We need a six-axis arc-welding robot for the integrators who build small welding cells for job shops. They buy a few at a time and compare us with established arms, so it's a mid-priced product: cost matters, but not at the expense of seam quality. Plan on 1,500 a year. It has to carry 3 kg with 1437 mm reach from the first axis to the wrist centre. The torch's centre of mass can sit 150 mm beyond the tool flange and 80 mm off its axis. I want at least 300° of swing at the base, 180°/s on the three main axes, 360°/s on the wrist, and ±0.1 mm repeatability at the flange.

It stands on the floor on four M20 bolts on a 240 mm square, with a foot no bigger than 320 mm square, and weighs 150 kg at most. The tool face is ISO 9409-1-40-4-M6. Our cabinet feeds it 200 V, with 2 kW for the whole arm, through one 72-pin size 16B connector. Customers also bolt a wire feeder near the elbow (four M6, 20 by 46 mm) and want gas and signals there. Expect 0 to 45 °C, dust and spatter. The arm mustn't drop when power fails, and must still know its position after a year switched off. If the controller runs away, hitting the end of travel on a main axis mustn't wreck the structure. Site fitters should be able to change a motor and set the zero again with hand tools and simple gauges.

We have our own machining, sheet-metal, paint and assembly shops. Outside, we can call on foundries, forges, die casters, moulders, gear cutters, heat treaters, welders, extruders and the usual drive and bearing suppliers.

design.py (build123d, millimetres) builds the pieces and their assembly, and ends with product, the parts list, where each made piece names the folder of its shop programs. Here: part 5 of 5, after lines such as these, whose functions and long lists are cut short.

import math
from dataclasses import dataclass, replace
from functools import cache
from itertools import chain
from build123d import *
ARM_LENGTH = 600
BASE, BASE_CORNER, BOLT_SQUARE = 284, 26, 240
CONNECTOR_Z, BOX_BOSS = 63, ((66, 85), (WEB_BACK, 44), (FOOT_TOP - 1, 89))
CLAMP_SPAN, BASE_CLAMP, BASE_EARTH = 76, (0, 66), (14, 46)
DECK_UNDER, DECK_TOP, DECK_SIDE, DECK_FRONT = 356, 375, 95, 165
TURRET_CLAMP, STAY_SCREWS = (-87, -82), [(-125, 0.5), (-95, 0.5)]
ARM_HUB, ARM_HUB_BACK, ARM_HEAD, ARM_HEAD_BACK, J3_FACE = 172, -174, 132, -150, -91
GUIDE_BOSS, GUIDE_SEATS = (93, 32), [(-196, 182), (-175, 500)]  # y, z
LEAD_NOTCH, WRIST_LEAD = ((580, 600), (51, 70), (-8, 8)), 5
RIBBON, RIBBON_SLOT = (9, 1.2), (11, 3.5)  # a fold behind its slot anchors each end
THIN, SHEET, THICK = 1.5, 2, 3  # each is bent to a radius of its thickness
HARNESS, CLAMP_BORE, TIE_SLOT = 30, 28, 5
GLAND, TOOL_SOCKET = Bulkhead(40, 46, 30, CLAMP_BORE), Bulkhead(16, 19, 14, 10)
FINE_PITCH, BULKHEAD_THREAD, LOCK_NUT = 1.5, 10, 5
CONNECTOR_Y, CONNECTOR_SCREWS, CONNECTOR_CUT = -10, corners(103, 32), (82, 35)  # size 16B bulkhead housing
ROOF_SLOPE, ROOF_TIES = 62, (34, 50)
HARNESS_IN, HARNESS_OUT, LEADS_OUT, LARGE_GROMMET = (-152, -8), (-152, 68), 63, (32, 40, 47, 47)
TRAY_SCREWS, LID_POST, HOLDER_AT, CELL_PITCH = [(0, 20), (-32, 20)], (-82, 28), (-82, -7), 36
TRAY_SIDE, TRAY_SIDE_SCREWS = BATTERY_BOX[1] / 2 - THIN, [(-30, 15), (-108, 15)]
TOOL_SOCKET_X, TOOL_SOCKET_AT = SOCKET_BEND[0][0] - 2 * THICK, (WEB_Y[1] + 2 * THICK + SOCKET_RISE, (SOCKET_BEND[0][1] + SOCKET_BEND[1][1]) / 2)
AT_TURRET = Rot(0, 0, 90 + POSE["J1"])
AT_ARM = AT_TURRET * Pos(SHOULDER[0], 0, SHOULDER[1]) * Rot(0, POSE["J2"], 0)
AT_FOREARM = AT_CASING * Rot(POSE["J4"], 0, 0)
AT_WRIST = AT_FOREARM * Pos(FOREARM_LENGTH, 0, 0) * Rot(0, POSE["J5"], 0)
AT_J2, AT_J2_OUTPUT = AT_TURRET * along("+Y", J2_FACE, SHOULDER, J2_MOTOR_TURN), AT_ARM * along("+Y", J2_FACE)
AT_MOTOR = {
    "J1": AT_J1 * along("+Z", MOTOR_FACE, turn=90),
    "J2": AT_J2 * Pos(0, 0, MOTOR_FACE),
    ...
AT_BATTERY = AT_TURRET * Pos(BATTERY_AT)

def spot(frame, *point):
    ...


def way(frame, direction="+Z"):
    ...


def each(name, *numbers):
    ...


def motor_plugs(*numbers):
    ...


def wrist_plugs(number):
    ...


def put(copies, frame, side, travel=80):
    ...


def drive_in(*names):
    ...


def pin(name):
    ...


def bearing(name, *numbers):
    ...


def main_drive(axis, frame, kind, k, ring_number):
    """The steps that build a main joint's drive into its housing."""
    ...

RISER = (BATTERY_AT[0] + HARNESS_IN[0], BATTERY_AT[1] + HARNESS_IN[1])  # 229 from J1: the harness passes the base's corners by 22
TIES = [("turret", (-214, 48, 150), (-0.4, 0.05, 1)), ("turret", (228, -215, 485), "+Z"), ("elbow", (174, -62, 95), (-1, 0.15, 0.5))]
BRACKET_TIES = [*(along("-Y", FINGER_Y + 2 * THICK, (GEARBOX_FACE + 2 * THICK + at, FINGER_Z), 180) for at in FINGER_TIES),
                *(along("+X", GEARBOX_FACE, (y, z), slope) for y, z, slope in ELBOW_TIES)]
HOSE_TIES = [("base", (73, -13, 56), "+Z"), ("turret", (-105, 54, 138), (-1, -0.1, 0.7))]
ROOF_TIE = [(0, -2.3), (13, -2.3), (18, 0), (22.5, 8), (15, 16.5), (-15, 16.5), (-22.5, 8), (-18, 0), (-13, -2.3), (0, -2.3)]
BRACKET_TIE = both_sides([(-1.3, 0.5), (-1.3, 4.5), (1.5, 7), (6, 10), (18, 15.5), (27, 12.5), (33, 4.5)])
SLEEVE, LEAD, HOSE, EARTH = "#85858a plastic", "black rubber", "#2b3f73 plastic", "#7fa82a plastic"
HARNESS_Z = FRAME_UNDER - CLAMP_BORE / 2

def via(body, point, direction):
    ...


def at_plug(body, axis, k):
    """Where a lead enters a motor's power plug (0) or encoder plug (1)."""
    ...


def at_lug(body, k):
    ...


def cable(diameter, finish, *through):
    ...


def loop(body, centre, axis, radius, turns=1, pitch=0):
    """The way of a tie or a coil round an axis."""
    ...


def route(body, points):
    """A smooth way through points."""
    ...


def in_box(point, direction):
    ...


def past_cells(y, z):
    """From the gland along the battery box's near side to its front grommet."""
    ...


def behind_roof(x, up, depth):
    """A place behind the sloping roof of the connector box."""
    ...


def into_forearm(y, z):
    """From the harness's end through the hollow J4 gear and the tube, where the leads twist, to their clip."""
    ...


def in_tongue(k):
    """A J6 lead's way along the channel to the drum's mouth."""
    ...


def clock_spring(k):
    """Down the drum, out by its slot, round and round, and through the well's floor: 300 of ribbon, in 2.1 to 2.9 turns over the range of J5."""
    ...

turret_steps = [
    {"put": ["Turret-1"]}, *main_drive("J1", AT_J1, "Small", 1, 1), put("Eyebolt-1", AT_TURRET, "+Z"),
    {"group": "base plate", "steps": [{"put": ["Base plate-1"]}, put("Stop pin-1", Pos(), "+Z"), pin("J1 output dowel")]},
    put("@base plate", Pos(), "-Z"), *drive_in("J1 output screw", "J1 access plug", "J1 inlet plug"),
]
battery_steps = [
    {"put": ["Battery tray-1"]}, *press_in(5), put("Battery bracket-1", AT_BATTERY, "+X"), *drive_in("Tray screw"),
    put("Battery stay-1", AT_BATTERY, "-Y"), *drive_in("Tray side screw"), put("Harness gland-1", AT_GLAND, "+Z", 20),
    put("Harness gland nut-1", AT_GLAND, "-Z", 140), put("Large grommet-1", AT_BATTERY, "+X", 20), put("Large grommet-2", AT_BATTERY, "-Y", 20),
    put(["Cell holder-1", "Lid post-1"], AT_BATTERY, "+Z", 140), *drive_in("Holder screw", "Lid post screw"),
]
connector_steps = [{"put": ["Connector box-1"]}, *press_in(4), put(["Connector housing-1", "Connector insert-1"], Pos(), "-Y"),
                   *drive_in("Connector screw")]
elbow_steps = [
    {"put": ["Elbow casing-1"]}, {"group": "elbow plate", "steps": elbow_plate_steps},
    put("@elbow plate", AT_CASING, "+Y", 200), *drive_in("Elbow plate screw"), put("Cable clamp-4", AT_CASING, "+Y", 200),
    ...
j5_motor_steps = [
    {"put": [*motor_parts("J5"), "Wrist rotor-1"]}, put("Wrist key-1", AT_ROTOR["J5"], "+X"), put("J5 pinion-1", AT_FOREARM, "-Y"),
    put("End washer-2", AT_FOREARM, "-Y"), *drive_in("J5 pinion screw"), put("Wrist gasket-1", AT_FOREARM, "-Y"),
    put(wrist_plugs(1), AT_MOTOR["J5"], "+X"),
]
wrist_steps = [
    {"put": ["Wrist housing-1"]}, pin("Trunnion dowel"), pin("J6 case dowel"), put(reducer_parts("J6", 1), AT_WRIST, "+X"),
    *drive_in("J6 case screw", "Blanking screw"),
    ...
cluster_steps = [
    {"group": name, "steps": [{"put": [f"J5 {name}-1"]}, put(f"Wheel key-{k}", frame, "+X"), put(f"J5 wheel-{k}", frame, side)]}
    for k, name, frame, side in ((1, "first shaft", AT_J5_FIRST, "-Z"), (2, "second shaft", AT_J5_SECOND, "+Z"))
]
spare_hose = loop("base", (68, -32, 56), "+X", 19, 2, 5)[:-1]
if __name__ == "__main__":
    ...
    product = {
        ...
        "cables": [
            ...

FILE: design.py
            *(cable(2.5, "white plastic", *route("base", [behind_roof(x, up, depth) for x, depth in ROOF_TIE])) for up in ROOF_TIES),
            cable(3.5, EARTH, via("base", (0, CONNECTOR_Y - 2, CONNECTOR_Z - 10), "+Y"), at_lug("base", 0)),
            # The J1 loop hangs from the gland outside the base, and swings under its top; it is long enough to lie round the column
            cable(HARNESS, SLEEVE, *(via("base", (0, BASE_CLAMP[1] + y, HARNESS_Z), "-Y") for y in (12, -12)),
                  via("base", (15, -10, 186), (0.6, -0.3, -0.7)), via("base", (80, -8, 140), (1, 0.35, -0.5)),
                  via("turret", (-160, 33, 106), (-1, 0.1, -0.05)), via(*TIES[0]), via("turret", (RISER[0], 48, 260), "+Z"),
                  in_box((*HARNESS_IN, -GLAND.height), "+Z"), in_box((*HARNESS_IN, 26), "+Z")),
            # The gas hose: a spare coil at the base, on inside the harness's sleeve, and out at the elbow to the welding gear
            cable(5, HOSE, *spare_hose),
            cable(5, LEAD, spare_hose[-1], via(*HOSE_TIES[1]), via("turret", (-170, 56, 153), (-1, -0.05, 0.5)),
                  via("turret", (-219, 50, 195), (-0.5, 0, 1))),
            cable(5, HOSE, via("elbow", (36, -32, 28), "-Z"), via("elbow", (36, 30, -22), "+Y"), via("elbow", (36, 138, -24), "+Y")),
            *(cable(2.5, "white plastic", *loop(*tie, HARNESS / 2 + 0.5)) for tie in TIES),
            *(cable(2.5, "white plastic", *route("elbow", [spot(at, 0, side, up) for up, side in BRACKET_TIE])) for at in BRACKET_TIES),
            *(cable(2, "white plastic", *loop(*tie, 4)) for tie in HOSE_TIES),
            *(cable(2, colour, in_box((-150, y, 26), (1, 0, 0.3)), in_box((HOLDER_AT[0] - CELL_PITCH - 1, y, 30), "+X"))
              for y, colour in ((-10, "red rubber"), (-4, LEAD))),
            cable(3.5, EARTH, via("lower arm", (0, GUIDE_SEATS[1][0] - 12, GUIDE_SEATS[1][1] + 20), "+Z"),
                  via("lower arm", (0, ARM_HEAD_BACK + 5, ARM_LENGTH - 46), "+Y"), at_lug("lower arm", 1)),
            *(cable(7, SLEEVE, *past_cells(-4, 8 * k - 4), at_plug("turret", "J1", k)) for k in (0, 1)),
            *(cable(7, SLEEVE, *past_cells(4, 8 * k - 4), via("turret", (0, 79, 459 + 10 * k), "+X"), at_plug("turret", "J2", k)) for k in (0, 1)),
            cable(HARNESS, SLEEVE, in_box((*HARNESS_IN, 26), "+Z"), in_box((HARNESS_OUT[0], -TRAY_SIDE, HARNESS_OUT[1]), "-Y"),
                  via("turret", (-160, -28, 440), (1, -0.1, -0.7)),
                  via("turret", (*TURRET_CLAMP, DECK_TOP + CLAMP_BORE / 2), "-Y"), via("turret", (-82, -140, 386), (0.25, -1, -0.1)),
                  via("turret", (20, -218, 402), (1, -0.2, 0.25)), via("turret", (175, -215, 436), (1, 0, 0.2)), via(*TIES[1]),
                  via("lower arm", (0, GUIDE_SEATS[0][0] - THICK - CLAMP_BORE / 2, GUIDE_SEATS[0][1] - 20), "+Z"),
                  via("lower arm", (0, GUIDE_SEATS[0][0] - THICK - CLAMP_BORE / 2, GUIDE_SEATS[0][1] + 20), "+Z")),
            cable(HARNESS, SLEEVE, via("lower arm", (0, GUIDE_SEATS[0][0] - THICK - CLAMP_BORE / 2, GUIDE_SEATS[0][1] + 20), "+Z"),
                  via("lower arm", (0, GUIDE_SEATS[1][0] - 25, GUIDE_SEATS[1][1] - 80), "+Z"),
                  via("lower arm", (0, GUIDE_SEATS[1][0] - THICK - CLAMP_BORE / 2, GUIDE_SEATS[1][1] - 15), "+Z")),
            cable(HARNESS, SLEEVE, via("lower arm", (0, GUIDE_SEATS[1][0] - THICK - CLAMP_BORE / 2, GUIDE_SEATS[1][1] - 15), "+Z"),
                  via("lower arm", (0, GUIDE_SEATS[1][0] - THICK - CLAMP_BORE / 2, GUIDE_SEATS[1][1] + 12), "+Z"),
                  via("lower arm", (20, -250, 560), (0.6, -1, 0)), via("elbow", (185, -310, -130), (1, 0, 0.25)),
                  via("elbow", (315, -205, -32), (0.4, 1, 0.6)), via("elbow", (333, -124, -9), (-0.15, 1, 0.05)),
                  *(via("elbow", spot(at, 0, 0, THICK + HARNESS / 2), tuple(way(at, "+X"))) for at in BRACKET_TIES),
                  via(*TIES[2]), via("elbow", (105, -72, 82), (-1, 0.1, -0.2)),
                  via("elbow", (48, -39, 42), "-Z"), via("elbow", (48, -39, 28), "-Z")),
            cable(5, LEAD, via("elbow", (42, -34, 28), "-Z"), via("elbow", (24, -35, 12), "-X"),
                  via("elbow", (TOOL_SOCKET_X + BULKHEAD_THREAD, *TOOL_SOCKET_AT), "-X")),
            *(cable(7, SLEEVE, via("elbow", (40, -43 + 8 * k, 28), "-Z"), via("elbow", (0, -5 + 20 * k, -12), (-1, 0.8, -0.3)),
                    at_plug("elbow", "J3", k)) for k in (0, 1)),
            *(cable(6, SLEEVE, via("elbow", (44 + 7 * k, -29, 28), "-Z"), at_plug("elbow", "J4", 1 - k)) for k in (0, 1)),
            # One sleeve covers the wrist's four leads as far as the J4 gear
            cable(13, SLEEVE, via("elbow", (48, -39, 28), "-Z"), via("elbow", (88, 0, 0), "+X")),
            # The wrist's leads have six cores of 0.34 mm2 in thin ETFE
            *(cable(WRIST_LEAD, LEAD, *into_forearm(2 * k - 1, -1), via("forearm", (495, 4 + 12 * k, -26), "+X"), at_plug("forearm", "J5", k))
              for k in (0, 1)),
            *(cable(WRIST_LEAD, LEAD, *into_forearm(2 * k - 1, 1), *in_tongue(k)) for k in (0, 1)),
            # The ribbons are threaded through drum and hood before their contacts are snapped into the J6 plugs
            *(cable(RIBBON[1], LEAD, *clock_spring(k), at_plug("wrist", "J6", k)) for k in (0, 1)),
        ],
        "order": [
            {"put": ["Pedestal-1"]}, put("Earth lug-1", Pos(), "-Y", 250), put(each("Earth washer", 1, 2), Pos(), "+Z"),
            *drive_in("Base earth screw", "Foot earth screw"), pin("Plate dowel"), pin("Plate diamond pin"),
            {"group": "turret", "steps": turret_steps}, put("@turret", Pos(), "+Z"), *drive_in("Plate bolt"),
            *main_drive("J2", AT_J2, "Large", 1, 2),
            pin("Stopper dowel"), put("J2 stopper-1", AT_TURRET, "-Y"), *drive_in("J2 stopper screw"),
            {"group": "lower arm", "steps": [{"put": ["Lower arm-1"]}, pin("J2 output dowel"), pin("J3 output dowel")]},
            put("@lower arm", AT_ARM, "-Y"), *drive_in("J2 output screw"),
            {"group": "elbow", "steps": elbow_steps}, put("@elbow", AT_ARM, "+Y"), *drive_in("J3 output screw"),
            put("Earth lug-2", AT_ARM, "-Y"), *drive_in("Arm earth screw", "J2 access plug", "J3 access plug", "Arm inlet plug"),
            {"group": "forearm", "steps": [
                {"put": ["Forearm-1"]}, put("J5 oil seal-1", AT_FOREARM, "-Y"), put(bearing("6809", 1), AT_FOREARM, "-Y"),
                put(bearing("688", 1), AT_FOREARM, "-Y"), put(bearing("608", 1), AT_FOREARM, "-Y"), put("J5 output gear-1", AT_FOREARM, "-Y"),
                {"group": "wrist", "steps": wrist_steps}, put("@wrist", AT_FOREARM, "+Y", 120), *drive_in("Trunnion screw"),
                {"group": "J5 motor", "steps": j5_motor_steps}, put("@J5 motor", AT_FOREARM, "+Y", 130), *drive_in("J5 motor screw"),
                cluster_steps[0], put("@first shaft", AT_FOREARM, "-Y"), cluster_steps[1], put("@second shaft", AT_FOREARM, "-Y"),
                put(each("Cover dowel", 1, 2), AT_FOREARM, "-Y"), put("J5 shim-1", AT_FOREARM, "-Y"),
                {"group": "gear cover", "steps": [{"put": ["Gear cover-1"]}, put(bearing("6202", 1), AT_FOREARM, "+Y"),
                                                  put(bearing("688", 2), AT_FOREARM, "+Y"), put(bearing("608", 2), AT_FOREARM, "+Y")]},
                put("@gear cover", AT_FOREARM, "-Y"), *drive_in("Gear cover screw", "J5 grease plug"),
            ]},
            put("@forearm", AT_FOREARM, "+X"), *drive_in("Forearm bolt"), put("Cable bush-1", AT_FOREARM, "-X"),
            {"group": "battery box", "steps": battery_steps}, put("@battery box", AT_TURRET, "+Y", 120), *drive_in("Bracket screw", "Stay screw"),
            put("Cable clamp-5", Pos(), "-Y", 250), *drive_in("Base clamp screw"),
            {"group": "connector", "steps": connector_steps}, put("@connector", Pos(), "-Y", 250), *drive_in("Box screw"),
            put(motor_plugs(1), AT_MOTOR["J1"], "+X", 15), put(motor_plugs(2), AT_MOTOR["J2"], "+X", 15),
            put("Cable clamp-1", AT_TURRET, "+Z"), *drive_in("Turret clamp screw"),
            put("Cable guide-1", AT_ARM, "-Y"), put(each("Cable clamp", 2, 3), AT_ARM, "-Y"), *drive_in("Guide screw"),
            put(motor_plugs(3), AT_MOTOR["J3"], "+X", 40), put(motor_plugs(4), AT_MOTOR["J4"], "+X", 15),
            put(wrist_plugs(2), AT_MOTOR["J6"], "+X", 25), put("Wrist hood-1", AT_WRIST, "-X", 120),
            *drive_in("Hood top screw", "Hood side screw"), put("Lead tongue-1", AT_FOREARM, "+Y"), *drive_in("Tongue screw"),
            put("Lead clip-1", AT_FOREARM, "+Y"), *drive_in("Clip screw"), put("Side cover-1", AT_FOREARM, "+Y"), *drive_in("Side cover screw"),
            put(each("Cell", 1, 2, 3, 4), AT_BATTERY, "+Z", 130), put("Cell cap-1", AT_BATTERY, "+Z"), *drive_in("Cell cap screw"),
            put("Battery lid-1", AT_BATTERY, "+Z", 140), *drive_in("Lid top screw", "Lid near screw", "Lid far screw"),
        ],
        "show": [
            {"move": {"J1": -70, "J2": 20, "J3": -25, "J5": -5}, "seconds": 1.2},
            {"move": {"J1": -90, "J2": 58, "J3": -32, "J4": 35, "J5": -30, "J6": -90}, "seconds": 1},
            {"move": {"J1": -145, "J2": 58, "J3": -32, "J4": -35, "J5": -30, "J6": 280}, "seconds": 2, "steady": True},
            {"move": {"J1": -175, "J2": 15, "J3": -60, "J4": 90, "J5": -110, "J6": 0}, "seconds": 1},
            {"move": {"J1": 0, "J2": 0, "J3": 0, "J4": 0, "J5": 0, "J6": 0}, "seconds": 1.5},
        ],
        "stands": False,
        "mounted": ["Pedestal-1"],
        "spec": {"grams": 135000, "volts": 200, "watts": 2000, "mates": [["Tool flange-1", "PCD 40"], ["Pedestal-1", f"holes {BOLT_SQUARE}"]]},
    }
